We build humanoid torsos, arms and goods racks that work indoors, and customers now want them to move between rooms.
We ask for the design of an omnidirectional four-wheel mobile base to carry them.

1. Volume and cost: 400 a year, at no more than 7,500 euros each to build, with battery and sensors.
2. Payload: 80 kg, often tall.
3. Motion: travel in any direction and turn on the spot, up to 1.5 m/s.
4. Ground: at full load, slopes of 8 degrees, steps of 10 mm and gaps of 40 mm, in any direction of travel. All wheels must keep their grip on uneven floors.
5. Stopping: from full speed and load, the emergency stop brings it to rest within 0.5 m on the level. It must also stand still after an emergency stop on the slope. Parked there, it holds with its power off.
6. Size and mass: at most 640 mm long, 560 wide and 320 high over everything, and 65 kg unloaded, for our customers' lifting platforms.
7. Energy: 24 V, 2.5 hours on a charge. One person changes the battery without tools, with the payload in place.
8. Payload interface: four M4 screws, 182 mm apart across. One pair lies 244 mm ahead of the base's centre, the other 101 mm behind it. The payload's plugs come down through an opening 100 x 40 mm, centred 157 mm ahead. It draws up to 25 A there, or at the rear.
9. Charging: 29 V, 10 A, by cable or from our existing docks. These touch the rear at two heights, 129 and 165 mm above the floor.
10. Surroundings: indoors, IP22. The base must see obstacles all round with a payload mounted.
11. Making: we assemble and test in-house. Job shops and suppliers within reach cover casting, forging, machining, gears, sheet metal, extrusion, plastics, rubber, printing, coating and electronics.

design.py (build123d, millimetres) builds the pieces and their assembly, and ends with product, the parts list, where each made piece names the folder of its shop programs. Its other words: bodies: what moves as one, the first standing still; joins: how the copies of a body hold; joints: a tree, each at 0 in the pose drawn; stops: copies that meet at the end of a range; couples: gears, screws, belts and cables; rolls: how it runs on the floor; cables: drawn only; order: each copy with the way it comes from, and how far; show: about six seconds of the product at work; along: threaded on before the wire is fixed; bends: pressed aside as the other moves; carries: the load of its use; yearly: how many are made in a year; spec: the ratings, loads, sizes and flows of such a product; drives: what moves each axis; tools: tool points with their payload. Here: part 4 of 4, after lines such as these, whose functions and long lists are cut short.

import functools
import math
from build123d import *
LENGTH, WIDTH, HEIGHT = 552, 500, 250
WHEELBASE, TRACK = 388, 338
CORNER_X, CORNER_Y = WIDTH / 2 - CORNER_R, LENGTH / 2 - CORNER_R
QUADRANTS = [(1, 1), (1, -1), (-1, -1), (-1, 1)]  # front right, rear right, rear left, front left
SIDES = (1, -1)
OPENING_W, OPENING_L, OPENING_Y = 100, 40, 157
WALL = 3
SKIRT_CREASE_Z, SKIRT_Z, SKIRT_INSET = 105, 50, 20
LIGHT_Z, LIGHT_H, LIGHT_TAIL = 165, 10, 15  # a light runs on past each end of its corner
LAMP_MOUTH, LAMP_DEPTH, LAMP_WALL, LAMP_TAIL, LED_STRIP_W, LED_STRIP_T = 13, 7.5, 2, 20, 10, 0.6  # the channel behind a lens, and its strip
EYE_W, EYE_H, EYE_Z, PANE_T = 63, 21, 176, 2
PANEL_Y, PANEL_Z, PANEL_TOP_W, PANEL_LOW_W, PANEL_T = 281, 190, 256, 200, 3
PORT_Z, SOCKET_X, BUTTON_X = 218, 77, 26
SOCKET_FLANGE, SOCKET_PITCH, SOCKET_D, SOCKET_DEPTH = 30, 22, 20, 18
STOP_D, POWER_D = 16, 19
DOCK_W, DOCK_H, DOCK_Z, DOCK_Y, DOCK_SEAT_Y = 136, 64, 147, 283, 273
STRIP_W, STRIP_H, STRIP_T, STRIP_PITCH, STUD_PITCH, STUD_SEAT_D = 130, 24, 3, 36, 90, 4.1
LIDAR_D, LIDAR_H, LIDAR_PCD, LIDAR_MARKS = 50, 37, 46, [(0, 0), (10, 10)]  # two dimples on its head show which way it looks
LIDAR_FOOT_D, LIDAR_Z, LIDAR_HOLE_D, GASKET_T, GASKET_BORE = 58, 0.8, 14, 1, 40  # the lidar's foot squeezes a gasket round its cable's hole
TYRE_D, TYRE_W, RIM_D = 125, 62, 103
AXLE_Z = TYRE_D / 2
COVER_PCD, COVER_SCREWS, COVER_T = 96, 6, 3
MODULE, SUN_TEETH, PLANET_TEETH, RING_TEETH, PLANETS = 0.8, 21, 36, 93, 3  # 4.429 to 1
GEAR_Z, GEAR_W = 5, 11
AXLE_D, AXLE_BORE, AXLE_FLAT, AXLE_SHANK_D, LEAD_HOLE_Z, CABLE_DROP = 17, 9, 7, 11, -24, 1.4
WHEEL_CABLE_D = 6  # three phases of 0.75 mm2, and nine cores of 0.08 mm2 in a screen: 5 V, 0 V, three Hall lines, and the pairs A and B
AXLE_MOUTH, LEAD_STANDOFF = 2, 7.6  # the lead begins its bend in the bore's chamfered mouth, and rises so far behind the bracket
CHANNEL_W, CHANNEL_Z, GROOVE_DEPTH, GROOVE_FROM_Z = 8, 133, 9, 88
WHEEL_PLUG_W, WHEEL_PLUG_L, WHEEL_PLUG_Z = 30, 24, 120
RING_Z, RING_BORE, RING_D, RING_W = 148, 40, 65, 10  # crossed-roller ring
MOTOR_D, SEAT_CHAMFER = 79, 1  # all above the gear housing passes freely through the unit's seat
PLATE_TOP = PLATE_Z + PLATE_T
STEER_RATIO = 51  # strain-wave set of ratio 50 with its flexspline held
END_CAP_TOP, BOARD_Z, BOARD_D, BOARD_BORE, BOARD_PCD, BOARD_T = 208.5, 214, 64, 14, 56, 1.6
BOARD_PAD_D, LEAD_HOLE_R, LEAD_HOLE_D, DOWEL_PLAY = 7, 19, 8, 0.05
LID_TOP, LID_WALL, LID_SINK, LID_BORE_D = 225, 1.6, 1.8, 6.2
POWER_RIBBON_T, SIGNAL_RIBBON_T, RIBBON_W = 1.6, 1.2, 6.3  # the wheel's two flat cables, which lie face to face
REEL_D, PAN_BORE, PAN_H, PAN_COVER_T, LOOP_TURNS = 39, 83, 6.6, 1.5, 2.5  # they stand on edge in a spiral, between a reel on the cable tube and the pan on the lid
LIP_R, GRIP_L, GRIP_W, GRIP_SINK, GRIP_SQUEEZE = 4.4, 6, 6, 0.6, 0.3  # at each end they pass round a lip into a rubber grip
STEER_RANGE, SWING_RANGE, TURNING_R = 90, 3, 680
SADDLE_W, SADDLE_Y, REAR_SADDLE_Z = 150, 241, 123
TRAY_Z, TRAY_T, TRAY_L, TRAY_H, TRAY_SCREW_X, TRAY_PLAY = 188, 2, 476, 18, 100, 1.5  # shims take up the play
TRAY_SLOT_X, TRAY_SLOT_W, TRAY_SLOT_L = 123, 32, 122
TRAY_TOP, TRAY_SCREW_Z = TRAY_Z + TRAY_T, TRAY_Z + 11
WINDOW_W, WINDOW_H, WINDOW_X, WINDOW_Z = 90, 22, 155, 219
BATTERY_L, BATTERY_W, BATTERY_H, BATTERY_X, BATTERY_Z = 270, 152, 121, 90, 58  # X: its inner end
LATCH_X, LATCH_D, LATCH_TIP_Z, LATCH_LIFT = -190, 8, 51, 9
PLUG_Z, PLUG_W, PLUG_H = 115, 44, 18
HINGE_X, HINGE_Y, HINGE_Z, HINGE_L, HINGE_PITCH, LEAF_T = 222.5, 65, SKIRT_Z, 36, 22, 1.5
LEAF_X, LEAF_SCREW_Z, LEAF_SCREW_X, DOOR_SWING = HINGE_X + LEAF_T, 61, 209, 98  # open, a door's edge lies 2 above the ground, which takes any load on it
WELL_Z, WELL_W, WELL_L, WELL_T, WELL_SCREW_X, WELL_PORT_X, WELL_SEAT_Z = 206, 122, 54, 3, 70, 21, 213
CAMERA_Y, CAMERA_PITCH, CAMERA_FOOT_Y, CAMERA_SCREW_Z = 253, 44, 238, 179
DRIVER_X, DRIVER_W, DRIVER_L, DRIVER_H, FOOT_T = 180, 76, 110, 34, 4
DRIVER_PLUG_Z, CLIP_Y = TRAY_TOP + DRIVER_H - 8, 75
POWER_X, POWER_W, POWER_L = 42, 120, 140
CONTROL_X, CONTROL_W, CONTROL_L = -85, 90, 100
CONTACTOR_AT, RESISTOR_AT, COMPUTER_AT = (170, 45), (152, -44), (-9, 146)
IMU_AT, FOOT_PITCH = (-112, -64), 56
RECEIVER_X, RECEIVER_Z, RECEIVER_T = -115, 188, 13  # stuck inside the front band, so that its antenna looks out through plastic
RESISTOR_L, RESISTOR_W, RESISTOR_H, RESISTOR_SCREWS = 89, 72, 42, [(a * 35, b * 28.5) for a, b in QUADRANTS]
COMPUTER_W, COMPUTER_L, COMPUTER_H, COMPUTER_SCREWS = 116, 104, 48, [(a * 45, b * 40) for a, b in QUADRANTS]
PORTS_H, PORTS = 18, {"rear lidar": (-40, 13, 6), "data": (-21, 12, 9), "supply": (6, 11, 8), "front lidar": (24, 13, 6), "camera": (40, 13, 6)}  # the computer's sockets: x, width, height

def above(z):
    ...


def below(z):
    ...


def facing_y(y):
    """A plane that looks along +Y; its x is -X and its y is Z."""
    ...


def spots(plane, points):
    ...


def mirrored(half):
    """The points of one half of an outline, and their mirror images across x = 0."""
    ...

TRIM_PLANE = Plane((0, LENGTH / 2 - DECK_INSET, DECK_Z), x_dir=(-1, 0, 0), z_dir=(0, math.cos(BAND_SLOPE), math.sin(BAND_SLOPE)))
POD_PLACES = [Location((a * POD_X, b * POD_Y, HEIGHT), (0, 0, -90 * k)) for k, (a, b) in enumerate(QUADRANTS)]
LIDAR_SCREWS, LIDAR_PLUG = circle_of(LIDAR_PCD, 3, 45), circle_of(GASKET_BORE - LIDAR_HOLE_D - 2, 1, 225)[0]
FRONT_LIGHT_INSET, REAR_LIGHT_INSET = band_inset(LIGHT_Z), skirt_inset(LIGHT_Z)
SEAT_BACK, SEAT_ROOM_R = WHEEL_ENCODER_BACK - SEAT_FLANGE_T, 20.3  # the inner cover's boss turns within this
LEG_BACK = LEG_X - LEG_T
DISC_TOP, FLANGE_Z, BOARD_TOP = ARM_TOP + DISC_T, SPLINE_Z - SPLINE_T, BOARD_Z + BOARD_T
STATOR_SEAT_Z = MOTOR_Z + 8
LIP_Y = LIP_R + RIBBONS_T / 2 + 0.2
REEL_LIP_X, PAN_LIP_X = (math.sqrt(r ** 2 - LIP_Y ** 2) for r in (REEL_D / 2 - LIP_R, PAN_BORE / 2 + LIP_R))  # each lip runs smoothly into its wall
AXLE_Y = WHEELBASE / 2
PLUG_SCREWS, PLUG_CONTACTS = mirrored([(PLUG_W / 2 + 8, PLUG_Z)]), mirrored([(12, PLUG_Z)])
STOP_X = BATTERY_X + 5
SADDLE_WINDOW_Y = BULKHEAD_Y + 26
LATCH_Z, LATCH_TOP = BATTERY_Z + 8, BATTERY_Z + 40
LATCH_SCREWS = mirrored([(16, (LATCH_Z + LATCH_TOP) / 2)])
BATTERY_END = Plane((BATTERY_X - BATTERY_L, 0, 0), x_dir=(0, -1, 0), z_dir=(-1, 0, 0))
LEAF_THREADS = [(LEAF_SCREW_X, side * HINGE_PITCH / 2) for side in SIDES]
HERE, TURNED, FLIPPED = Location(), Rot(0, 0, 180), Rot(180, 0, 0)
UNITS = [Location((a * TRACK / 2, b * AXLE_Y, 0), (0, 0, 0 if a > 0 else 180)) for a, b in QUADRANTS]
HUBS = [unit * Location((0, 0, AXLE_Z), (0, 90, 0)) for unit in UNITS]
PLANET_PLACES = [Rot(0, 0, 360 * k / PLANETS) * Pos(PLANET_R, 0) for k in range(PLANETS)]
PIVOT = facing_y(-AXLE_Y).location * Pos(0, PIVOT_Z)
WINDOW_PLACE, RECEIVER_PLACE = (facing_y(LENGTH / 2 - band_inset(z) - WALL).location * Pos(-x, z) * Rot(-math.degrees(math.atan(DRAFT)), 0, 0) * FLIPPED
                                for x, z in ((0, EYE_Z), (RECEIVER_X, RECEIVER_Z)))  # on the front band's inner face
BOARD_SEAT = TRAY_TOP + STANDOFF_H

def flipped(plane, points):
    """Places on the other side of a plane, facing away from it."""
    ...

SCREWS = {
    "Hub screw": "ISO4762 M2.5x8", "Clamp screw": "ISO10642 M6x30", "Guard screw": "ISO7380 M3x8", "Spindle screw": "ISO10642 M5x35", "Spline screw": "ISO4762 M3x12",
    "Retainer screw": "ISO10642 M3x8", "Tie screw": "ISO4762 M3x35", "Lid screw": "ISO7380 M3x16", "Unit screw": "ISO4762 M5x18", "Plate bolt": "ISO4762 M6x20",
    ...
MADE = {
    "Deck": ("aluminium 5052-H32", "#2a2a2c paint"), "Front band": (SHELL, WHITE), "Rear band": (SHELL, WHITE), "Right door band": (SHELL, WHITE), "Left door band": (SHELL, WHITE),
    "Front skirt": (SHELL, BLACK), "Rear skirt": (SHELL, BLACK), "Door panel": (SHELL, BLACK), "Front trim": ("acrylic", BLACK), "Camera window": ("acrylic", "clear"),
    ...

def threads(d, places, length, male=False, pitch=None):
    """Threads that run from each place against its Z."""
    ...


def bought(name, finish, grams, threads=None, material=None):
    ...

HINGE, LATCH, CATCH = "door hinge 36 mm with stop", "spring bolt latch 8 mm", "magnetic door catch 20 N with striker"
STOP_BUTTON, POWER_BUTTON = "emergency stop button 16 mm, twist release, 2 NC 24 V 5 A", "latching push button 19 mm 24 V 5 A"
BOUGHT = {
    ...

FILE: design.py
    "Battery": bought("LiFePO4 battery pack 24 V 30 Ah, 80 A, with fuse, current sensor, protection board and thermistor", "dark grey paint", 7500, threads(4, spots(BATTERY_END, LATCH_SCREWS), 8)),
    "Latch case": bought(LATCH, "zinc steel", 45), "Latch bolt": bought(LATCH, "steel", 30),
    "Battery plug": bought("floating blind-mate battery plug 80 A, polarised, with signal pins", "black plastic", 45, threads(3, spots(Plane.YZ.offset(STOP_X), PLUG_SCREWS), STOP_X - BATTERY_X)),
    "Battery contact": bought("sprung power contact 6 mm, 80 A, silver plated", "silver", 8, material="copper"),
    "Axle bush": bought("cable bush 5 x 6", "white plastic", 0.1, material="PA6"), "Spindle bush": bought("cable bush 18 x 20", "black plastic", 1, material="PA6"),
    "Lead bush": bought("cable bush 6.5 x 8", "black plastic", 0.2, material="PA6"), "Tube liner": bought("cable sleeve 7 x 8, 70 long", "white plastic", 1, material="PA6"),
    "Deck bush": bought("cable bush 12 x 14", "black plastic", 0.3, material="PA6"),
    "Contactor": bought("sealed contactor 24 V 100 A", "black plastic", 190),
    "Brake resistor": bought("aluminium-clad braking resistor 1.2 ohm 200 W, 1000 W for 5 s, with thermal cut-out", "#b89a4a paint", 450),
    "Wheel driver": bought("two-channel brushless servo driver 24 V, 2 x 15 A, CAN, plug-in terminals, with quick-stop input and dynamic brake relays", "black anodised aluminium", 380),
    "Receiver": bought("radio receiver 2.4 GHz 5 V, SBUS", "black plastic", 15), "Inertial unit": bought("inertial sensor module 5 V, six axes", "#b0282a paint", 20),
    "Computer": bought("fanless navigation computer 12 V 15 W", "black anodised aluminium", 750, threads(4, spots(below(0), COMPUTER_SCREWS), 8)),
    "Camera": bought("depth camera 5 V 2 W, USB", "black plastic", 35, threads(3, flipped(facing_y(CAMERA_Y), mirrored([(CAMERA_PITCH / 2, CAMERA_SCREW_Z)])), 6)),
    "Lidar": bought("2D lidar 5 V 1.5 W, 360 degrees", "#151517 plastic", 110, threads(3, flipped(above(LIDAR_Z), LIDAR_SCREWS), 6)),
    "Accessory socket": bought("flanged socket with cap, 4 pins, 24 V 25 A and CAN", "chrome", 40), "Charging socket": bought("flanged socket with cap, 2 pins, 29 V 10 A", "chrome", 40),
    "Data socket": bought("flanged socket with cap, RJ45", "chrome", 35),
    "Stop button": bought(STOP_BUTTON, "#b3161c paint", 25, threads(STOP_D, [HERE], 14, True, 1)), "Stop mushroom": bought(STOP_BUTTON, "#b3161c paint", 10),
    "Stop button nut": bought("panel nut M16 x 1", "nickel", 3, threads(STOP_D, [FLIPPED], 3, pitch=1), "brass"),
    "Power button": bought(POWER_BUTTON, "black plastic", 18, threads(POWER_D, [HERE], 14, True, 1)), "Power key": bought(POWER_BUTTON, "aluminium", 2),
    "Power button nut": bought("panel nut M19 x 1", "nickel", 3, threads(POWER_D, [FLIPPED], 3, pitch=1), "brass"),
    "Front light": bought("flexible RGB LED strip 24 V 1.5 W, self-adhesive, 10 x 120", "white plastic", 6),
    "Rear light": bought("flexible RGB LED strip 24 V 1.5 W, self-adhesive, 10 x 115", "white plastic", 6),
    "Dock stud": bought("brass stud M4 x 25", "brass", 3, threads(4, [Pos(0, 0, 25)], 20, True), "brass"),
    "Door leaf": bought(HINGE, "blackened steel", 12), "Frame leaf": bought(HINGE, "blackened steel", 15, threads(3, spots(below(SKIRT_Z), LEAF_THREADS), FOOT_T)),
    "Door catch": bought(CATCH, "black plastic", 16), "Door striker": bought(CATCH, "zinc steel", 3),
}

STANDARD = SCREWS | {
    "Saddle nut": "CLINCH M6", "Flange nut": "CLINCH M4", "Tray nut": "CLINCH M4", "Well insert": "INSERT M3x5", "Standoff": "STANDOFF M3x8", "Shell insert": "INSERT M4x6",
    "Panel insert": "INSERT M3x3", "Door insert": "INSERT M3x5", "Plate dowel": "ISO2338 6x12", "Block dowel": "ISO2338 5x12", "Encoder screw": "ISO4026 M3x4", "Stop pin": "ISO2338 5x12",
    "Spindle dowel": "ISO2338 4x30", "Seat dowel": "ISO2338 2.5x8", "Pivot washer": "ISO7089 M12", "Pivot nut": "ISO7040 M12", "Dock washer": "ISO7089 M4", "Dock nut": "ISO4032 M4", "Cover seal": "ORING 87x1.5",
} | {f"{place} bearing {ring}": f"BEARING {number}" for ring in ("inner", "outer")
     for place, number in (("Inboard", 6903), ("Outboard", 6000), ("Rotor", 6801), ("Planet", 626), ("Shaft", 6803))}

PIECES = {name: {"folder": name.lower().replace(" ", "_"), "material": material, "finish": finish} for name, (material, finish) in MADE.items()}
PIECES |= BOUGHT | {name: {"bought": size} for name, size in STANDARD.items()}
for bright in ("Hub screw", "Socket screw"):
    PIECES[bright]["finish"] = "stainless steel"


# ==== What moves, what is joined, and the order of assembly

FROM_ABOVE, FROM_BELOW, FROM_FRONT, FROM_REAR, FROM_RIGHT, FROM_LEFT = (0, 0, 1), (0, 0, -1), (0, 1, 0), (0, -1, 0), (1, 0, 0), (-1, 0, 0)
CORNERS = ["front right", "rear right", "rear left", "front left"]
MOUNTS = ["frame", "swing", "swing", "frame"]
PER_CORNER = {"Hub screw": 2 * COVER_SCREWS, "Cover seal": 2, "Rotor bearing inner": 2, "Rotor bearing outer": 2, "Planet gear": PLANETS, "Planet pin": PLANETS, "Planet circlip": PLANETS,
              "Planet bearing inner": PLANETS, "Planet bearing outer": PLANETS, "Clamp screw": 2, "Guard screw": 2, "Spindle screw": 4, "Retainer screw": 4, "Unit screw": 4,
              "Spline screw": 6, "Tie screw": 6, "Lid screw": 3, "Shaft bearing inner": 2, "Shaft bearing outer": 2, "Seat screw": 2, "Wheel encoder screw": 3, "Pan screw": 4}


def run(name, first, last):
    return [f"{name}-{k}" for k in range(first, last + 1)]


def at(corner, *names):
    """The copies of these pieces at one corner."""
    return [copy for name in names for count in [PER_CORNER.get(name, 1)] for copy in run(name, corner * count + 1, (corner + 1) * count)]


def put(names, way=None, travel=40, **more):
    return {"put": [names] if isinstance(names, str) else list(names)} | ({"from": tuple(way), "travel": travel} if way else {}) | more


def group(name, *steps):
    return {"group": name, "steps": list(steps)}


def joined(how, base, *others):
    return [[other, base, how] for other in others]


def hinge(name, on, moves, point, axis, **more):
    return {"name": name, "type": "hinge", "on": on, "moves": moves, "at": tuple(point), "axis": tuple(axis), **more}


BODIES = {
    "frame": ["Floor-1"],
    "swing": ["Swing beam-1", "Beam rib-1", "Pivot housing-1", *run("Pivot bush", 1, 2), *run("Beam bolt", 1, 4)],
    "battery": ["Battery-1", "Latch case-1", *run("Latch screw", 1, 2)], "latch": ["Latch bolt-1"],
}
# The rear axle swings to keep all four wheels on uneven ground.
JOINTS = [hinge("rear swing", "frame", "swing", PIVOT.position, FROM_FRONT, range=[-SWING_RANGE, SWING_RANGE], holds_by="load")]
JOINS, COUPLES, DRIVES, ORDER = [], [], [], []

for k, corner in enumerate(CORNERS):
    one = lambda name: at(k, name)[0]
    rings = lambda place, n=0: [at(k, f"{place} bearing inner")[n], at(k, f"{place} bearing outer")[n]]
    out, inward, centre = (QUADRANTS[k][0], 0, 0), (-QUADRANTS[k][0], 0, 0), HUBS[k].position
    steer, wheel, knuckle, hub_rotor, steer_rotor = (f"{corner} {part}" for part in ("steering", "wheel", "knuckle", "wheel rotor", "steering rotor"))
    planets = [f"{corner} planet {n + 1}" for n in range(PLANETS)]

    BODIES[MOUNTS[k]] += at(k, "Gear housing", "Slewing ring outer", "Retainer", "Retainer screw", "Stop pin", "Flexspline", "Motor housing", "Steering stator", "End cap",
                            "Shaft bearing outer", "Lead bush", "Tie screw", "Steering board", "Steering lid", "Lid screw", "Unit screw", "Preload washer", "Pan grip", "Pan cover", "Pan screw")
    BODIES[knuckle] = at(k, "Wheel bracket", "Axle clamp", "Clamp screw", "Cable guard", "Guard screw", "Stop disc", "Spindle", "Spindle screw", "Spindle dowel", "Slewing ring inner",
                         "Output flange", "Cable tube", "Circular spline", "Spline screw", "Output encoder ring", "Encoder screw", "Axle", "Hub stator", "Wheel encoder", "Carrier", "Wheel plug",
                         "Planet pin", "Planet circlip", "Axle bush", "Cable seal", "Spindle bush", "Tube liner", "Wave washer", "Inboard bearing inner", "Outboard bearing inner", "Rotor bearing inner", "Planet bearing inner",
                         "Encoder seat", "Seat dowel", "Seat screw", "Wheel encoder screw", "Thrust washer", "Cable reel", "Reel grip")
    BODIES[steer_rotor] = at(k, "Rotor shaft", "Steering rotor", "Wave generator", "Shaft circlip", "Rotor encoder ring", "Shaft bearing inner")
    BODIES[wheel] = at(k, "Rim", "Tyre", "Outer cover", "Inner cover", "Hub cap", "Hub screw", "Cover seal", "Axle seal", "Ring gear", "Inboard bearing outer", "Outboard bearing outer")
    BODIES[hub_rotor] = at(k, "Rotor hub", "Magnet bell", "Wheel code ring", "Sun gear", "Rotor bearing outer")

    axis = (centre.X, centre.Y, RING_Z)
    JOINTS += [hinge(steer, MOUNTS[k], knuckle, axis, FROM_ABOVE, range=[-STEER_RANGE, STEER_RANGE]), hinge(steer_rotor, MOUNTS[k], steer_rotor, axis, FROM_ABOVE),
               hinge(wheel, knuckle, wheel, centre, FROM_LEFT), hinge(hub_rotor, knuckle, hub_rotor, centre, FROM_LEFT)]
    for n, (planet, gear, pin, clip) in enumerate(zip(planets, at(k, "Planet gear"), at(k, "Planet pin"), at(k, "Planet circlip"))):
        BODIES[planet] = [gear, rings("Planet", n)[1]]
        JOINTS.append(hinge(planet, knuckle, planet, (HUBS[k] * PLANET_PLACES[n] * Pos(0, 0, GEAR_Z + GEAR_W / 2)).position, FROM_LEFT))
        COUPLES.append({"follows": planet, "drive": wheel, "ratio": RING_TEETH / PLANET_TEETH, "between": [gear, one("Ring gear")]})
        JOINS += joined("press", pin, one("Carrier")) + joined("press", gear, rings("Planet", n)[1])
        ORDER.append(group(planet, put(gear), put(rings("Planet", n), inward, 15), put(pin, out, 15), put(clip, inward, 10)))
    COUPLES += [{"follows": hub_rotor, "drive": planets[0], "ratio": -PLANET_TEETH / SUN_TEETH, "between": [one("Sun gear"), one("Planet gear")]},
                {"follows": steer_rotor, "drive": steer, "ratio": STEER_RATIO, "between": [one("Wave generator"), one("Circular spline")], "unit": True}]
    # Wheel: 1.4 N m at 1015 rpm and 7.5 A through 4.429 to 1, twice that at the driver's 15 A; the gears run in grease.
    # Steering: 0.27 N m at 1530 rpm and 2.6 A through 51 to 1, of which three quarters arrive; its controller limits the bridge, which bears 8 A, to 5 A.
    DRIVES += [{"joint": wheel, "by": at(k, "Hub stator", "Magnet bell"), "rated": 6, "peak": 12, "speed": 1375, "brake": False},
               {"joint": steer, "by": at(k, "Steering stator", "Steering rotor"), "rated": 10, "peak": 20, "speed": 180, "brake": False}]

    # The tyre is vulcanised on the rim; the seats of stator and carrier, rotor hub and ring gear are knurled. Outer rings in aluminium go in with retaining compound. The hub cap is bonded with sealant.
    # The rings that slide are held thus: the wheel's between the axle's collar and the wave washer; the steering rotor's between the end cap's lip and the preload washer; a planet's by its circlip;
    JOINS += (joined("overmould", one("Rim"), one("Tyre")) + joined("press", one("Rim"), one("Ring gear"))
              + joined("press", one("Outer cover"), one("Outboard bearing outer")) + joined("press", one("Inner cover"), *at(k, "Inboard bearing outer", "Axle seal"))
              + joined("press", one("Axle"), *at(k, "Hub stator", "Carrier")) + joined("glue", one("Axle"), *at(k, "Rotor bearing inner"))
              + joined("press", one("Encoder seat"), one("Seat dowel")) + joined("glue", one("Magnet bell"), one("Wheel code ring"))
              + joined("press", one("Rotor hub"), *at(k, "Magnet bell", "Sun gear", "Rotor bearing outer"))
              + joined("press", one("Gear housing"), *at(k, "Slewing ring outer", "Stop pin")) + joined("press", one("Spindle"), one("Slewing ring inner"))
              + joined("press", one("Output flange"), *at(k, "Spindle dowel", "Cable tube")) + joined("glue", one("Cable tube"), one("Tube liner"))
              + joined("press", one("Rotor shaft"), *at(k, "Shaft bearing inner")) + joined("glue", one("Rotor shaft"), *at(k, "Steering rotor", "Rotor encoder ring"))
              + [at(k, *pair) + ["glue"] for pair in (("Axle bush", "Axle"), ("Cable seal", "Axle"), ("Hub cap", "Outer cover"), ("Spindle bush", "Spindle"), ("Lead bush", "End cap"), ("Steering stator", "Motor housing"))]
              + joined("press", one("Cable reel"), one("Reel grip")) + joined("press", one("Steering lid"), one("Pan grip")))

    seals, hub_screws = at(k, "Cover seal"), at(k, "Hub screw")
    ORDER += [
        group(f"{corner} encoder", put(one("Encoder seat")), put(one("Seat dowel"), out, 10), put(one("Wheel encoder"), out, 20), put(at(k, "Wheel encoder screw"), out, 20)),
        group(f"{corner} stator", put(one("Hub stator")), put(f"@{corner} encoder", inward, 15), put(at(k, "Seat screw"), inward, 25)),
        group(f"{corner} bell", put(one("Rotor hub")), put(rings("Rotor"), inward, 15), put(rings("Rotor", 1), inward, 15), put(one("Magnet bell"), out, 35), put(one("Sun gear"), out, 15),
              put(one("Wheel code ring"), inward, 10)),
        group(f"{corner} carrier", put(one("Carrier")), *[put(f"@{planet}", inward, 15) for planet in planets]),
        group(f"{corner} drum", put(one("Rim")), put(one("Tyre"), out, TYRE_W), put(one("Ring gear"), out, 35)),
        group(f"{corner} outer cover", put(one("Outer cover")), put(rings("Outboard"), inward, 20), put(one("Hub cap"), out, 10), put(seals[0], inward, 10)),
        group(f"{corner} inner cover", put(one("Inner cover")), put(rings("Inboard"), out, 20), put(one("Axle seal"), inward, 10), put(seals[1], out, 10)),
        group(f"{corner} hub", put(one("Axle")), put(one("Axle bush"), FROM_ABOVE, 10), put(f"@{corner} stator", out, 70), put(one("Cable seal"), in_place="poured"),
              put(f"@{corner} bell", out, 70), put(one("Thrust washer"), out, 25), put(f"@{corner} carrier", out, 40),
              put(f"@{corner} drum", out, 75), put(one("Wave washer"), out, 15), put(f"@{corner} outer cover", out, 25), put(hub_screws[:COVER_SCREWS], out, 15),
              put(f"@{corner} inner cover", inward, 35), put(hub_screws[COVER_SCREWS:], inward, 15)),
        group(f"{corner} reducer", put(one("Output flange")), put(one("Cable tube"), FROM_ABOVE, 15), put(one("Tube liner"), FROM_ABOVE, 70), put(one("Spindle dowel"), FROM_BELOW, 15),
              put(one("Circular spline"), FROM_ABOVE, 60), put(at(k, "Spline screw"), FROM_BELOW, 30)),
        group(f"{corner} shaft", put(one("Rotor shaft")), put(one("Steering rotor"), FROM_ABOVE, 25), put(rings("Shaft"), FROM_BELOW, 20), put(rings("Shaft", 1), FROM_ABOVE, 15)),
        # The flexspline goes on the motor's pilot, and the wave generator into its open end; the rotor is turned slowly while the two are lowered into the circular spline
        group(f"{corner} motor", put(one("Motor housing")), put(one("Steering stator"), FROM_ABOVE, 20), put(one("Preload washer"), FROM_ABOVE, 30), put(f"@{corner} shaft", FROM_ABOVE, 40), put(one("End cap"), FROM_ABOVE, 15),
              put(one("Lead bush"), FROM_ABOVE, 10), put(one("Rotor encoder ring"), FROM_ABOVE, 10), put(one("Flexspline"), FROM_BELOW, 20), put(one("Wave generator"), FROM_BELOW, 15), put(one("Shaft circlip"), FROM_BELOW, 10)),
        group(f"{corner} unit", put(one("Gear housing")), put(at(k, "Slewing ring inner", "Slewing ring outer"), FROM_BELOW, 15), put(one("Stop pin"), FROM_BELOW, 10),
              put(one("Retainer"), FROM_BELOW, 10), put(at(k, "Retainer screw"), FROM_BELOW, 15), put(f"@{corner} reducer", FROM_ABOVE, 50), put(one("Spindle"), FROM_BELOW, 30), put(one("Spindle bush"), FROM_BELOW, 20),
              put(f"@{corner} motor", FROM_ABOVE, 60), put(at(k, "Tie screw"), FROM_ABOVE, 45), put(one("Steering board"), FROM_ABOVE, 15), put(one("Output encoder ring"), FROM_ABOVE, 10),
              put(one("Encoder screw"), out, 10), put(one("Stop disc"), FROM_BELOW, 15), put(one("Wheel bracket"), FROM_BELOW, 15),
              put(at(k, "Spindle screw"), FROM_BELOW, 45), put(f"@{corner} hub", FROM_BELOW, 70), put(one("Axle clamp"), FROM_BELOW, 15), put(at(k, "Clamp screw"), FROM_BELOW, 30),
              put(one("Wheel plug"), inward, 15), put(one("Cable guard"), inward, 15), put(at(k, "Guard screw"), inward, 15)),
        group(f"{corner} lid", put(one("Steering lid")), put(one("Pan grip"), FROM_ABOVE, 10)), group(f"{corner} reel", put(one("Cable reel")), put(one("Reel grip"), FROM_ABOVE, 10)),
    ]

STOPS = [{"joint": "rear swing", "at": side * SWING_RANGE, "between": ["Swing beam-1", f"Buffer cup-{n}"]} for side, n in ((-1, 1), (1, 2))]
for k, (side, word) in enumerate(zip(SIDES, ("right", "left")), 1):
    door, panel, upper, inward = f"{word} door", f"Door panel-{k}", f"{word.title()} door band-1", (-side, 0, 0)
    inserts, door_screws, leaves = run("Door insert", 4 * k - 3, 4 * k), run("Door screw", 4 * k - 3, 4 * k), (2 * k - 1, 2 * k)
    BODIES[door] = [panel, upper, f"Door striker-{k}", *inserts, *door_screws, *run("Door leaf", *leaves)]
    JOINTS.append(hinge(door, "frame", door, (side * HINGE_X, 0, HINGE_Z), (0, side, 0), range=[0, DOOR_SWING], holds_by=[f"Door catch-{k}", f"Door striker-{k}"]))
    STOPS += [{"joint": door, "at": 0, "between": [f"Door striker-{k}", f"Door catch-{k}"]}, {"joint": door, "at": DOOR_SWING, "between": [f"Door leaf-{2 * k}", f"Frame leaf-{2 * k}"]}]
    JOINS += joined("glue", upper, panel, f"Door striker-{k}") + joined("press", panel, *inserts)
    ORDER.append(group(door, put(panel), put(inserts, inward, 10), put(upper, (side, 0, 0), 20), put(f"Door striker-{k}", inward, 20),
                       *[put([f"Door leaf-{n}", f"Frame leaf-{n}"], inward, 20) for n in leaves], put(door_screws, inward, 30)))

JOINTS += [{"name": "battery latch", "type": "slide", "on": "battery", "moves": "latch", "at": (LATCH_X, 0, LATCH_Z), "axis": FROM_ABOVE, "range": [0, LATCH_LIFT],
            "after": {"left door": DOOR_SWING}, "holds_by": "hand"},
           {"name": "battery", "type": "slide", "on": "frame", "moves": "battery", "at": (0, 0, BATTERY_Z), "axis": FROM_LEFT, "range": [0, BATTERY_X + WIDTH / 2],
            "after": {"left door": DOOR_SWING, "battery latch": LATCH_LIFT}, "comes_out": True}]
STOPS += [{"joint": "battery", "at": 0, "between": ["Battery-1", "Battery plug-1"]}] + [{"joint": "battery latch", "at": end, "between": ["Latch bolt-1", "Latch case-1"]} for end in (0, LATCH_LIFT)]

# The frame is MIG welded with stitches, but gussets and beam rib with full fillets; dock studs are silver soldered by torch; shells and lights are bonded; screws in metal threads have a medium thread lock.
JOINS += (joined("weld", "Floor-1", "Bulkhead-1", "Bulkhead-2", "Front saddle-1", "Rear saddle-1", "Battery stop-1", "Latch keeper-1") + joined("weld", "Bulkhead-1", "Front saddle-1")
          + [[gusset, plate, "weld"] for n, end in ((1, "Front"), (2, "Rear")) for gusset in run("Saddle gusset", 2 * n - 1, 2 * n) for plate in (f"Bulkhead-{n}", f"{end} saddle-1", "Floor-1")]
          + joined("weld", "Swing beam-1", "Beam rib-1")
          + joined("weld", "Bulkhead-2", "Rear saddle-1") + joined("press", "Front saddle-1", *run("Saddle nut", 1, 4)) + joined("press", "Rear saddle-1", *run("Saddle nut", 5, 10))
          + joined("press", "Bulkhead-2", *run("Flange nut", 1, 2)) + joined("press", "Front plate-1", *run("Plate dowel", 1, 2))
          + joined("press", "Pivot block-1", "Block dowel-1") + joined("press", "Pivot block-2", "Block dowel-2")
          + joined("press", "Battery plug-1", *run("Battery contact", 1, 2)) + joined("press", "Pivot housing-1", *run("Pivot bush", 1, 2)) + joined("press", "Tray-1", *run("Tray nut", 1, 22), *run("Standoff", 1, 8))
          + joined("glue", "Tray-1", "Inertial unit-1", *run("Cable clip", 1, 4))
          + joined("press", "Connector well-1", *run("Well insert", 1, 8), "Drain hose-1") + joined("glue", "Connector well-1", "Well seal-1")
          + joined("press", "Front band-1", *run("Shell insert", 1, 6)) + joined("press", "Rear band-1", *run("Shell insert", 7, 12))
          + joined("press", "Front skirt-1", *run("Shell insert", 13, 16)) + joined("press", "Rear skirt-1", *run("Shell insert", 17, 20))
          + joined("glue", "Front band-1", "Front skirt-1", "Front trim-1", "Camera window-1", "Receiver-1", *run("Front lens", 1, 2), *run("Front light carrier", 1, 2))
          + joined("glue", "Rear skirt-1", "Rear band-1", *run("Rear lens", 1, 2), *run("Rear light carrier", 1, 2)) + joined("press", "Rear panel-1", *run("Panel insert", 1, 8))
          + [[f"{end} light-{n}", f"{end} light carrier-{n}", "glue"] for end in ("Front", "Rear") for n in (1, 2)]
          + joined("solder", "Dock strip-1", "Dock stud-1", "Dock stud-4") + joined("solder", "Dock strip-2", "Dock stud-2", "Dock stud-3")
          + joined("glue", "Deck-1", *run("Deck bush", 1, 2)) + joined("glue", "Pod-2", "Pod cap-1") + joined("glue", "Pod-4", "Pod cap-2"))


def cable_pans(*corners):
    """Lid and reel go on once a unit is bolted in its seat; then the flat cables are wound in and covered."""
    return [step for k in corners for step in (put(f"@{CORNERS[k]} lid", FROM_ABOVE, 15), put(at(k, "Lid screw"), FROM_ABOVE, 25), put(f"@{CORNERS[k]} reel", FROM_ABOVE, 15),
                                               put(at(k, "Pan cover"), FROM_ABOVE, 10), put(at(k, "Pan screw"), FROM_ABOVE, 15))]


def corner_lights(end, corners):
    steps = []
    for n, k in enumerate(corners, 1):
        (a, b), lamp = QUADRANTS[k], f"{CORNERS[k]} lamp"
        ORDER.append(group(lamp, put(f"{end} light carrier-{n}"), put(f"{end} light-{n}", (a, b, 0), 20)))
        steps += [put(f"{end} lens-{n}", (a, b, 0), 20), put(f"@{lamp}", (-a, -b, 0), 20)]
    return steps


ORDER += [
    group("front saddle", put("Front saddle-1"), put(run("Saddle nut", 1, 4), FROM_BELOW, 10)),
    group("rear saddle", put("Rear saddle-1"), put(run("Saddle nut", 5, 10), FROM_BELOW, 10)),
    group("rear bulkhead", put("Bulkhead-2"), put(run("Flange nut", 1, 2), FROM_BELOW, 10)),
    put("Floor-1"), put(["Battery stop-1", "Latch keeper-1"], FROM_ABOVE), put("Bulkhead-1", FROM_ABOVE), put("@rear bulkhead", FROM_ABOVE), put("@front saddle", FROM_FRONT, 170), put("@rear saddle", FROM_REAR, 170),
    put(run("Saddle gusset", 1, 2), FROM_FRONT, 190), put(run("Saddle gusset", 3, 4), FROM_REAR, 190),
    put(run("Grommet", 1, 8), in_place="threaded"), put(run("Battery slide", 1, 2), FROM_ABOVE, 200), put(run("Slide screw", 1, 6), FROM_ABOVE, 200),
    put("Battery slide-3", FROM_ABOVE, 200), put(run("Slide screw", 7, 9), FROM_REAR, 20), put("Battery slide-4", FROM_ABOVE, 200), put(run("Slide screw", 10, 12), FROM_FRONT, 20),
    put(["Contactor-1", "Brake resistor-1"], FROM_ABOVE, 200), put(run("Bay screw", 1, 6), FROM_ABOVE, 200),
    put("Battery plug-1", FROM_LEFT, 40), put(run("Battery contact", 1, 2), FROM_RIGHT, 35), put(run("Plug screw", 1, 2), FROM_RIGHT, 20),
    put("Computer-1", FROM_FRONT, 160), put(run("Computer screw", 1, 4), FROM_BELOW, 15),
    group("tray", put("Tray-1"), put("Tray grommet-1", in_place="threaded"), put(run("Tray nut", 1, 12) + run("Standoff", 1, 8), FROM_BELOW, 15), put(run("Tray nut", 13, 14), FROM_REAR, 10), put(run("Tray nut", 15, 16), FROM_FRONT, 10),
          put(run("Tray nut", 17, 22), FROM_ABOVE, 10), put(run("Battery slide", 5, 6), FROM_BELOW, 15), put(run("Slide screw", 13, 18), FROM_BELOW, 20),
          put(["Power board-1", "Controller board-1", "Inertial unit-1", *run("Wheel driver", 1, 2), *run("Door catch", 1, 2), *run("Cable clip", 1, 4)], FROM_ABOVE),
          put(run("Board screw", 1, 8) + run("Driver screw", 1, 12), FROM_ABOVE)),
    put("@tray", FROM_LEFT, TRAY_L), put(run("Tray shim", 1, 4), FROM_ABOVE, 60), put(run("Tray screw", 1, 2), FROM_FRONT, 20), put(run("Tray screw", 3, 4), FROM_REAR, 20),
    group("camera", put("Camera bracket-1"), put("Camera-1", FROM_FRONT, 15), put(run("Camera screw", 1, 2), FROM_REAR, 30)),
    group("front axle", put("Front plate-1"), put(run("Plate dowel", 1, 2), FROM_BELOW, 15), put(run("Deck post", 1, 2), FROM_ABOVE, 15), put(run("Post bolt", 1, 2), FROM_BELOW, 25),
          put("@front right unit", FROM_BELOW, 80), put("@front left unit", FROM_BELOW, 80), put(at(0, "Unit screw") + at(3, "Unit screw"), FROM_ABOVE, 80), *cable_pans(0, 3)),
    put("@front axle", FROM_ABOVE, 250), put(run("Plate bolt", 1, 4), FROM_ABOVE, 90), put("@camera", FROM_ABOVE, 90), put(run("Camera foot screw", 1, 2), FROM_ABOVE, 90),
    put(run("Well spacer", 1, 2), FROM_ABOVE, 90),
    group("well", put("Connector well-1"), put(run("Well insert", 1, 8), FROM_ABOVE, 40), put(["Accessory socket-2", "Data socket-1"], FROM_ABOVE, 65), put(run("Socket screw", 9, 16), FROM_ABOVE, 50),
          put("Well seal-1", FROM_ABOVE, 10), put("Drain hose-1", FROM_BELOW, 20)),
    put("@well", FROM_ABOVE, 210), put(run("Well screw", 1, 2), FROM_ABOVE, 50),
    group("pivot", put("Pivot housing-1"), put("Pivot bush-1", FROM_FRONT, 25), put("Pivot bush-2", FROM_REAR, 25)),
    group("front block", put("Pivot block-1"), put("Block dowel-1", FROM_BELOW, 15)),
    group("rear block", put("Pivot block-2"), put("Block dowel-2", FROM_BELOW, 15), put("Pivot pin-1", FROM_REAR, 120)),
    group("rear axle", put("Swing beam-1"), put("Beam rib-1", FROM_ABOVE, 15), put("@pivot", FROM_BELOW, 15), put(run("Beam bolt", 1, 4), FROM_ABOVE, 30),
          put("@rear block", FROM_REAR, 120), put("@front block", FROM_FRONT, 40), put("Pivot washer-1", FROM_FRONT, 25), put("Pivot nut-1", FROM_FRONT, 25),
          put("@rear right unit", FROM_BELOW, 80), put("@rear left unit", FROM_BELOW, 80), put(at(1, "Unit screw") + at(2, "Unit screw"), FROM_ABOVE, 80), *cable_pans(1, 2)),
    put(run("Buffer cup", 1, 2), FROM_ABOVE, 130), put(run("Swing stop", 1, 2), FROM_ABOVE, 130), put("@rear axle", FROM_ABOVE, 250), put(run("Block bolt", 1, 4), FROM_ABOVE, 130),
    group("front skirt", put("Front skirt-1"), put(run("Shell insert", 13, 16), FROM_BELOW, 10)),
    group("front shell", put("Front band-1"), put(run("Shell insert", 1, 6), FROM_ABOVE, 10), put("@front skirt", FROM_BELOW, 50), put("Front trim-1", TRIM_PLANE.z_dir, 15),
          put(["Camera window-1", "Receiver-1"], FROM_REAR, 40), *corner_lights("Front", (0, 3))),
    group("rear panel", put("Rear panel-1"), put(run("Panel insert", 1, 8), FROM_REAR, 10), put(["Accessory socket-1", "Charging socket-1"], FROM_REAR, 30),
          put(run("Socket screw", 1, 8), FROM_REAR, 25), put(["Stop button-1", "Stop mushroom-1"], FROM_REAR, 40), put(["Power button-1", "Power key-1"], FROM_REAR, 40),
          put(["Stop button nut-1", "Power button nut-1"], FROM_FRONT, 30)),
    group("upper strip", put("Dock strip-1"), put(["Dock stud-1", "Dock stud-4"], FROM_FRONT, 10)), group("lower strip", put("Dock strip-2"), put(["Dock stud-2", "Dock stud-3"], FROM_FRONT, 10)),
    group("rear shell", put("Rear skirt-1"), put(run("Shell insert", 17, 20), FROM_BELOW, 10), put("Rear band-1", FROM_ABOVE, 30), put(run("Shell insert", 7, 12), FROM_ABOVE, 10),
          *corner_lights("Rear", (1, 2)), put("@rear panel", FROM_REAR, 40), put(run("Panel screw", 1, 4), FROM_REAR, 25), put("Dock carrier-1", FROM_REAR, 15),
          put("@upper strip", FROM_REAR, 30), put("@lower strip", FROM_REAR, 30), put(run("Dock washer", 1, 4), FROM_FRONT, 20), put(run("Dock nut", 1, 4), FROM_FRONT, 20),
          put(run("Dock lug", 1, 2), FROM_FRONT, 20), put(run("Dock nut", 5, 6), FROM_FRONT, 20)),
    put("@front shell", FROM_FRONT, 170), put("@rear shell", FROM_REAR, 170), put(run("Skirt screw", 1, 8), FROM_BELOW, 15),
    put("Battery-1", FROM_LEFT, BATTERY_X + WIDTH / 2), put(["Latch case-1", "Latch bolt-1"], path=[(0, 0, LATCH_LIFT), (-80, 0, 0)]), put(run("Latch screw", 1, 2), FROM_LEFT, 60),
    put("@right door", FROM_RIGHT, 50), put("@left door", FROM_LEFT, 50), put(run("Hinge screw", 1, 8), FROM_BELOW, 15),
    group("rear right pod", put("Pod-2"), put("Pod cap-1", FROM_BELOW, 25)), group("front left pod", put("Pod-4"), put("Pod cap-2", FROM_BELOW, 25)),
    group("deck", put("Deck-1"), put(run("Deck bush", 1, 2), FROM_ABOVE, 10), put(run("Lidar gasket", 1, 2), FROM_ABOVE, 10), put(run("Lidar", 1, 2), FROM_ABOVE, 15), put(run("Lidar screw", 1, 6), FROM_BELOW, 15), put(["Pod-1", "Pod-3"], FROM_ABOVE, 45),
          put("@rear right pod", FROM_ABOVE, 15), put("@front left pod", FROM_ABOVE, 15), put(run("Pod screw", 1, 8), FROM_BELOW, 20)),
    put("@deck", FROM_ABOVE, 30), put(run("Deck screw", 1, 16), FROM_ABOVE, 20),
]



# Where the plugs stand on the boards, from each board's middle
POWER_PLUGS = {
    "drive plus": (50, 51), "contactor": (50, 36), "battery plus": (50, 21), "ground": (50, -22), "right driver": (52, 4), "left driver": (-52, 4), "right CAN": (30, 20), "battery data": (30, -10),
    "cut-out": (48, -32.5), "coil": (48, -40), "resistor": (48, -53), "link": (-42, 22), "computer": (-36, 60), "top socket": (-20, 40), "rear socket": (-36, -40), "charging socket": (-20, -40),
    "front right": (-4, 40), "front left": (-52, 40), "rear right": (-4, -40), "rear left": (-52, -40),
    "dock minus": (-44, -61), "stop": (-31, -61), "power": (-19, -61), "dock plus": (-6, -61),
}
CONTROL_PLUGS = {"link": (36, 22), "left CAN": (-36, 20), "receiver": (0, 42), "inertial unit": (0, -42), "front lights": (-26, 40), "rear lights": (-26, -40)}
STEERING_PLUG, MOTOR_PLUG = (-25, 0), (-1, 26)
BOARD_FACE, LUG_Z, PORTS_Z, OVER_COMPUTER_Z, DROP_Y = BOARD_SEAT + BOARD_T, BOARD_SEAT + 10, SKIRT_Z + PORTS_H, SKIRT_Z + COMPUTER_H + 20, SADDLE_WINDOW_Y - 6.5
DRIVER_FACE, PLUG_BACK, SOCKET_BACK = DRIVER_X - DRIVER_W / 2, BATTERY_X + 20, SOCKET_DEPTH - PANEL_Y
STUDS = [(CONTACTOR_AT[0], CONTACTOR_AT[1] + side * 10, SKIRT_Z + 62) for side in SIDES]
RED, BEND = "#b3161c plastic", 3.1  # the radius of a bend, in diameters


def cable(d, *runs, finish="black rubber"):
    """A cable by its corners, which are rounded. A run is a list of points on the frame, (body, points), or (body, points, a wider radius)."""
    corners = [(body, Vector(point), max([BEND * d, *wide])) for run in runs for body, points, *wide in [run if isinstance(run, tuple) else ("frame", run)] for point in points]
    ways = [(b[1] - a[1]).normalized() for a, b in zip(corners, corners[1:])]
    through = [(*corners[0][:2], ways[0])]
    for (body, corner, radius), before, after in zip(corners[1:], ways, ways[1:]):
        reach = radius * math.tan(math.radians(before.get_angle(after)) / 2)
        through += [(body, corner - before * reach, before), (body, corner + after * reach, after)] if reach > 0.01 else [(body, corner, after)]
    return {"d": d, "finish": finish, "through": [[body, tuple(point), tuple(way)] for body, point, way in through + [(*corners[-1][:2], ways[-1])]]}


def beside(corners, by):
    """The corners of a run, as (body, point, radius), moved so far to its left, seen from above."""
    flat = [Vector(b[1].X - a[1].X, b[1].Y - a[1].Y) for a, b in zip(corners, corners[1:])]
    lefts = [Vector(0, 0, 1).cross(way).normalized() for way in flat if way.length > 0.01]
    upright = [k for k, way in enumerate(flat) if way.length <= 0.01]
    for k in upright:
        lefts.insert(k, lefts[k])
    return [(body, [point + (a + b) * (by / (1 + a.dot(b)))], radius) for (body, point, radius), a, b in zip(corners, lefts[:1] + lefts, lefts + lefts[-1:])]


def spiral():
    """The corners of the cables' loop, as (x, y, radius): round the reel's lip, outward through LOOP_TURNS, and round the pan's lip."""
    steps, inner, outer = round(8 * LOOP_TURNS), REEL_D / 2 + LIP_Y - LIP_R, PAN_BORE / 2 - LIP_Y + LIP_R
    first, last = math.atan2(LIP_Y, REEL_LIP_X), 2 * math.pi * LOOP_TURNS - math.atan2(LIP_Y, PAN_LIP_X)
    sides = [(first + (last - first) * k / steps, inner + (outer - inner) * k / steps) for k in range(steps + 1)]
    meet = lambda a, r, b, s: ((r * math.sin(b) - s * math.sin(a)) / math.sin(b - a), (s * math.cos(a) - r * math.cos(b)) / math.sin(b - a), 0.88 * r)
    return [(inner / math.cos(first), 0, LIP_R + 0.8), *(meet(*a, *b) for a, b in zip(sides, sides[1:])), (outer / math.cos(last), 0, LIP_R + 0.8)]


def outlet_loom(first, *corners):
    """The leads of an accessory socket, side by side: plus and minus of 3 x 1.5 mm2 each, and the CAN pair."""
    return [cable(d, [Vector(first) + (dx, 0, 0), *[Vector(p) + (dx, -0.4 * dx, 0) for p in corners]], finish=finish) for d, dx, finish in ((5, -5.5, RED), (5, 0, "black rubber"), (2.5, 4.5, "black rubber"))]


def power(name, z):
    return (POWER_X + POWER_PLUGS[name][0], POWER_PLUGS[name][1], z)


def control(name, z):
    return (CONTROL_X + CONTROL_PLUGS[name][0], CONTROL_PLUGS[name][1], z)


def down_to(board, name, z):
    return [board(name, z), board(name, BOARD_FACE)]


def lane(name, y, z):
    """A point in line with a plug of the power board."""
    return (power(name, z)[0], y, z)


def into_port(name):
    """Forward over the computer, and round in a loop that leaves the plug its length."""
    x, far = PORTS[name][0], SADDLE_Y + 9
    return [(x, far, OVER_COMPUTER_Z), (x, far, PORTS_Z), (x, COMPUTER_AT[1] + COMPUTER_L / 2 - 8, PORTS_Z)]


def to_computer(name, z):
    """Down through the window of the front saddle."""
    return [(PORTS[name][0], DROP_Y, z), (PORTS[name][0], DROP_Y, OVER_COMPUTER_Z), *into_port(name)]


def from_lidar(k):
    """Down through the deck, and on in a bight that lets the deck be lifted."""
    (a, b), plug = QUADRANTS[k], [(POD_PLACES[k] * Pos(*LIDAR_PLUG, z)).position for z in (LIDAR_Z + 4, -6.5)]
    return [*plug, (a * 96, plug[1].Y, plug[1].Z), (a * 96, b * 170, PLATE_TOP + 12)]


def up_to_lug(name, z):
    x, y, _ = power(name, z)
    return [(TRAY_SLOT_X + 7, y, z), (TRAY_SLOT_X + 7, y, LUG_Z), (x, y, LUG_Z)]


CABLES = []

for k, corner in enumerate(CORNERS):
    (a, b), knuckle, mount = QUADRANTS[k], f"{corner} knuckle", MOUNTS[k]
    local = lambda *points: [(UNITS[k] * Pos(point)).position for point in points]
    low, climb, arm, plug_z, loop_z = AXLE_Z - CABLE_DROP, LEG_BACK + 3.7, CHANNEL_Z + 4.2, BOARD_TOP + 3, LID_TOP + RIBBON_W / 2
    (reel, *turns), run_y = spiral(), 121 if b > 0 else -128
    on = lambda body, *corners: [(body, *local(corner[:3]), corner[3]) for corner in corners]
    ribbons = (on(knuckle, (climb, 0, WHEEL_PLUG_Z + WHEEL_PLUG_L / 2, 0), (climb, 0, arm, 0), (0, 0, arm, 0), (0, 0, loop_z, 0), (*reel[:2], loop_z, reel[2]))
               + on(mount, *[(x, y, loop_z, radius) for x, y, radius in turns], (-65, 0, loop_z, 8), (-65, -20 * a * b, loop_z, 0))
               + [("frame", Vector(a * x, b * y, z), 20) for x, y, z in ((TRACK / 2 - 65, 135, 224), (DRIVER_X, 112, DRIVER_PLUG_Z), (DRIVER_X, CLIP_Y, DRIVER_PLUG_Z), (DRIVER_X, DRIVER_L / 2 - 4, DRIVER_PLUG_Z))])
    CABLES += [
        # Phases and encoder of the wheel: a round cable out of the axle to the plug in the bracket
        *[cable(1.4, (knuckle, local((LEAD_HOLE_Z - 12, y, low + 1.5), (LEAD_HOLE_Z + x, y, low + 1.5), (LEAD_HOLE_Z + x, y, AXLE_Z + 23))), finish=RED) for x, y in ((0.7, -1.4), (1.2, 0), (0.7, 1.4))],
        cable(2.6, (knuckle, local((LEAD_HOLE_Z - 12, 0, low - 1.4), (LEAD_HOLE_Z - 1.1, 0, low - 1.4), (LEAD_HOLE_Z - 1.1, 0, AXLE_Z + SEAT_ROOM_R)))),
        cable(WHEEL_CABLE_D, (knuckle, local((LEAD_HOLE_Z - 12, 0, low), (LEG_BACK - LEAD_STANDOFF, 0, low), (LEG_BACK - LEAD_STANDOFF, 0, 88.2), (climb, 0, 99.5), (climb, 0, WHEEL_PLUG_Z - WHEEL_PLUG_L / 2 + 0.1)))),
        # From there two flat cables, 3 x 0.75 mm2 and 9 cores with their screen, rise through the tube, with which they turn, and are folded on edge in the reel. Between the grips 460 of them lie in a spiral,
        # as a clock spring: 90 degrees wind it a quarter turn in or out, which strains them by 0.3 %, at radii of 12 thicknesses and more. It has room for the 125 degrees to the stop. Nothing twists.
        cable(POWER_RIBBON_T, *beside(ribbons, -SIGNAL_RIBBON_T / 2), finish=RED), cable(SIGNAL_RIBBON_T, *beside(ribbons, POWER_RIBBON_T / 2)),
        # Phases of the steering motor, round the board's edge to their plug; supply and CAN of its board, 0.75 mm2
        *[cable(1.2, (mount, local((1.3 * n, LEAD_HOLE_R + 0.3, STATOR_SEAT_Z + 11.5), (1.3 * n, LEAD_HOLE_R + 0.3, END_CAP_TOP + 0.9), (2 * n, MOTOR_D / 2 - 2, END_CAP_TOP + 0.9),
                                   (2 * n, MOTOR_D / 2 - 2, BOARD_TOP + 1.3), (2 * n, MOTOR_PLUG[1], BOARD_TOP + 1.3))), finish=RED) for n in (-1, 0, 1)],
        cable(5, (mount, local((*STEERING_PLUG, plug_z), (-80, 0, plug_z))), [(a * 89, run_y, 222), lane(corner, run_y, 222), lane(corner, b * 86, 222), *down_to(power, corner, 232)]),
    ]

CABLES += [
    # Battery, contactor and braking resistor
    cable(6, [(PLUG_BACK, 12, PLUG_Z), (TRAY_SLOT_X + 7, 12, PLUG_Z), *up_to_lug("battery plus", 160)], finish=RED),
    cable(6, [(PLUG_BACK, -12, PLUG_Z), (TRAY_SLOT_X + 7, -12, PLUG_Z), *up_to_lug("ground", 160)]),
    cable(6, [STUDS[1], *up_to_lug("contactor", 120)], finish=RED),
    cable(6, [STUDS[0], *up_to_lug("drive plus", 120)], finish=RED),
    cable(3, [(PLUG_BACK, 0, PLUG_Z), (PLUG_BACK + 11, 0, PLUG_Z), (PLUG_BACK + 6, -10, 218), *down_to(power, "battery data", 218)]),
    cable(3, [(CONTACTOR_AT[0] - 20, CONTACTOR_AT[1], 80), (112, CONTACTOR_AT[1], 80), (112, CONTACTOR_AT[1], 140), (112, -40, 140), (112, -40, 216), *down_to(power, "coil", 216)]),
    cable(3, [(118, -32.5, SKIRT_Z + RESISTOR_H), (118, -32.5, 216), *down_to(power, "cut-out", 216)]),
    *[cable(3.5, [(124, y, SKIRT_Z + RESISTOR_H), (124, y, 232), (x, y, 232), (x, y, BOARD_FACE)], finish=RED) for side in SIDES for x, y, _ in [Vector(power("resistor", 0)) + (0, 2.5 * side, 0)]],
    # Wheel drivers and controller
    *[cable(7, [(side * DRIVER_FACE, 4, DRIVER_PLUG_Z), (x + side * 38, 4, DRIVER_PLUG_Z), (x + side * 18, 4, BOARD_FACE + 4), (x, 4, BOARD_FACE + 4)], finish=RED)
      for side, name in zip(SIDES, ("right driver", "left driver")) for x in [power(name, 0)[0]]],
    cable(3, [(DRIVER_FACE, 20, DRIVER_PLUG_Z), *down_to(power, "right CAN", DRIVER_PLUG_Z)]),
    cable(3, [(-DRIVER_FACE, 20, DRIVER_PLUG_Z), *down_to(control, "left CAN", DRIVER_PLUG_Z)]),
    cable(4, [*down_to(power, "link", 220)[::-1], *down_to(control, "link", 220)]),
    cable(2, [(RECEIVER_PLACE * Pos(0, 0, RECEIVER_T)).position, (RECEIVER_X, 100, RECEIVER_Z), (RECEIVER_X, 100, WINDOW_Z), (RECEIVER_X, 64, WINDOW_Z), *down_to(control, "receiver", WINDOW_Z)]),
    cable(2, [(*IMU_AT, TRAY_TOP + 11), (*IMU_AT, 214), *down_to(control, "inertial unit", 214)]),
    # Rear panel and dock
    cable(3, [(-BUTTON_X, 30 - PANEL_Y, PORT_Z), (-BUTTON_X, -225, PORT_Z), lane("stop", -150, 214), *down_to(power, "stop", 214)]),
    cable(3, [(BUTTON_X, 28 - PANEL_Y, PORT_Z), (BUTTON_X, -225, PORT_Z), lane("power", -150, 214), *down_to(power, "power", 214)]),
    cable(6, [(SOCKET_X, SOCKET_BACK, PORT_Z), (SOCKET_X, -235, PORT_Z), lane("charging socket", -160, 232), lane("charging socket", -90, 222), *down_to(power, "charging socket", 236)]),
    *outlet_loom((-SOCKET_X, SOCKET_BACK, PORT_Z), (-SOCKET_X, -230, PORT_Z), lane("rear socket", -160, 232), lane("rear socket", -90, 222), *down_to(power, "rear socket", 236)),
    *[cable(4, [(x, -258, z), (x, -243, z), (x, -243, 195), lane(name, -110, 213), lane(name, -82, 213), lane(name, -72, LUG_Z), power(name, LUG_Z)], finish=finish)
      for side, name, finish in ((1, "dock plus", RED), (-1, "dock minus", "black rubber")) for x, z in [(side * STUD_PITCH / 2, DOCK_Z + side * STRIP_PITCH / 2)]],
    # Sockets in the deck, computer and sensors
    *outlet_loom((WELL_PORT_X, OPENING_Y, WELL_SEAT_Z - SOCKET_DEPTH), (WELL_PORT_X, OPENING_Y, 134), (WELL_PORT_X, 119, 134), (WELL_PORT_X, 119, 214), *down_to(power, "top socket", 238)),
    cable(5, [(-WELL_PORT_X, OPENING_Y, WELL_SEAT_Z - SOCKET_DEPTH), (-WELL_PORT_X, OPENING_Y, OVER_COMPUTER_Z), *into_port("data")]),
    cable(4, [*down_to(power, "computer", 218)[::-1], *to_computer("supply", 218)]),
    cable(3, [(EYE_W / 2 - 1.5, CAMERA_Y + 7, EYE_Z), (80, CAMERA_Y + 7, EYE_Z), (80, 146, EYE_Z), (66, 132, EYE_Z), (66, DROP_Y, EYE_Z), *to_computer("camera", EYE_Z)]),
    cable(3, [*from_lidar(0), (96, 129, 196), (68, 129, 196), (48, DROP_Y, 196), *to_computer("front lidar", 196)]),
    cable(3, [*from_lidar(2), (-96, -125, 205), (-130, -100, 225), (-130, DROP_Y, 225), (-90, 133, 185), (-66, 133, 185), *to_computer("rear lidar", 180)]),
]
# Lights: the left one of each end is fed from the controller, and feeds the right one
for b, name, inset, link_z in ((1, "front lights", FRONT_LIGHT_INSET, 150), (-1, "rear lights", REAR_LIGHT_INSET, DOCK_Z)):
    deep = inset + WALL + LAMP_DEPTH - 1.4
    x, y, tail = WIDTH / 2 - deep, LENGTH / 2 - deep, LIGHT_TAIL + 2
    lane_x = control(name, 0)[0] - 9
    CABLES += [cable(2.5, [(-x, b * (CORNER_Y - tail), LIGHT_Z), (-x, b * 160, LIGHT_Z), (-228, b * 112, 200), (lane_x, b * 112, 200),
                           (lane_x, b * 96, 214), (lane_x, b * 70, 214), *down_to(control, name, 214)]),
               cable(2.5, mirrored([(CORNER_X - tail, b * y, LIGHT_Z), (145, b * y, LIGHT_Z), (110, b * 264, link_z)]))]

SPIN = math.degrees(math.atan2(WHEELBASE, TRACK))  # each wheel square to its line from the middle
OUTER, INNER = (math.degrees(math.atan2(AXLE_Y, TURNING_R + side * TRACK / 2)) for side in SIDES)  # the same in the tightest curve


def steered(*angles):
    return {f"{corner} steering": angle for corner, angle in zip(CORNERS, angles)}


product = {
    "name": "Omnidirectional mobile base with four steered hub wheels",
    "yearly": 400,
    "pieces": PIECES, "bodies": BODIES, "joins": JOINS, "joints": JOINTS, "stops": STOPS, "couples": COUPLES, "drives": DRIVES, "order": ORDER,
    "bends": [[buffer, "Swing beam-1"] for buffer in run("Swing stop", 1, 2)],
    "rolls": {"along": FROM_FRONT, "wheels": [[f"{corner} wheel", f"Tyre-{k}"] for k, corner in enumerate(CORNERS, 1)]},
    "tools": [{"on": "Deck-1", "at": (0, 0, HEIGHT), "payload_kg": 80}],
    "carries": [{"on": ["Deck-1"], "newtons": 800}],
    # Rails. BAT: battery, 24 V, 80 A, to the contactor and the power board. DRIVE: BAT behind the contactor, which the controller opens at low charge; fuses of 30 A feed each wheel driver.
    # STEER: BAT behind a relay of 35 A; a fuse of 7 A feeds each steering board. ACC: DRIVE through a second such relay and 25 A to both accessory sockets.
    # The controller reads the pack's current and holds the wheels back to keep it under 80 A. CHARGE: socket or dock strips, 29 V 10 A, through a diode and 15 A.
    # LOGIC: BAT through 5 A and the power button; from it 12 V 2 A for the computer, 5 V 2 A and 3.3 V for the controller, and 24 V for the lights and the contactor's coil.
    # Each hub motor (15 A peak) and its encoder (5 V, 0 V, three Hall lines, pairs A and B, screen): one channel of its side's wheel driver, by the plug of 3 + 10 pins and the flat cables
    # through the steering axis; the drivers' supply, CAN and RUN come from the boards.
    # Each steering motor (5 A peak) and its two encoders: the steering board above it, by its plug; one cable brings STEER and CAN from the power board.
    # Stop button and power button: either opens RUN, which feeds the coils of both relays, so that steering and sockets are dead within 20 ms (stop category 0) and nothing starts to move.
    # The wheel drivers brake by their quick-stop inputs, 135 kg from 1.5 m/s in 0.5 s (category 1); a timer of resistor, film capacitor and comparator opens the contactor 0.6 s after RUN, whatever
    # the software does, and the button's second contact has the controller open it too. Without DRIVE the drivers' relays short the motors' phases, which stops the robot within about 0.3 m.
    # Parking: at each standstill of over 2 s the wheels turn to an X, which holds without power. STEER doesn't hang on the contactor, so the steering boards also park by themselves when the
    # controller falls silent or DRIVE drops. The brake is electric only: stopped by the button or a tripped pack while driving on 8 degrees, the loaded robot creeps at up to 0.27 m/s.
    # CAN: the drives and the computer share one bus. The accessory sockets have their own, behind resettable fuses, suppressors and a transceiver that bears 58 V; the controller is the gateway.
    # Braking resistor: DRIVE through 30 A, switched on above 30.5 V by a comparator; it takes 775 W, and peak torque feeds back 690 W. Its thermal cut-out lies in the contactor's coil circuit.
    # Lidars, camera and data socket: USB and Ethernet of the computer. Receiver, inertial unit and lights: the controller. Battery thermistor and data: the power board's link.
    "cables": CABLES,
    "show": [
        {"move": {"roll": 300}, "seconds": 1.2},
        {"move": steered(OUTER, -OUTER, -INNER, INNER), "seconds": 0.6},  # like a car, with both axles
        {"move": steered(SPIN, -SPIN, SPIN, -SPIN), "seconds": 0.8},  # for spinning on the spot
        {"move": steered(*[STEER_RANGE] * 4), "seconds": 1},  # for going sideways
        {"move": steered(-SPIN, SPIN, -SPIN, SPIN), "seconds": 1},  # parked in an X
        {"move": steered(0, 0, 0, 0), "seconds": 0.6},
        {"move": {"roll": 0}, "seconds": 1.2},
    ],
    "spec": {"size": [None, WIDTH, HEIGHT + LIDAR_H], "grams": 53400, "volts": 24, "ip": 22, "run_hours": 2.5,
             "loads": [{"on": "Tyre-1", "newtons": 1000, "way": FROM_ABOVE},  # up a 10 mm step at full load
                       *[{"on": tyre, "newtons": 2400, "way": FROM_ABOVE} for tyre in run("Tyre", 2, 3)]]},  # the rear axle dropping off it
}
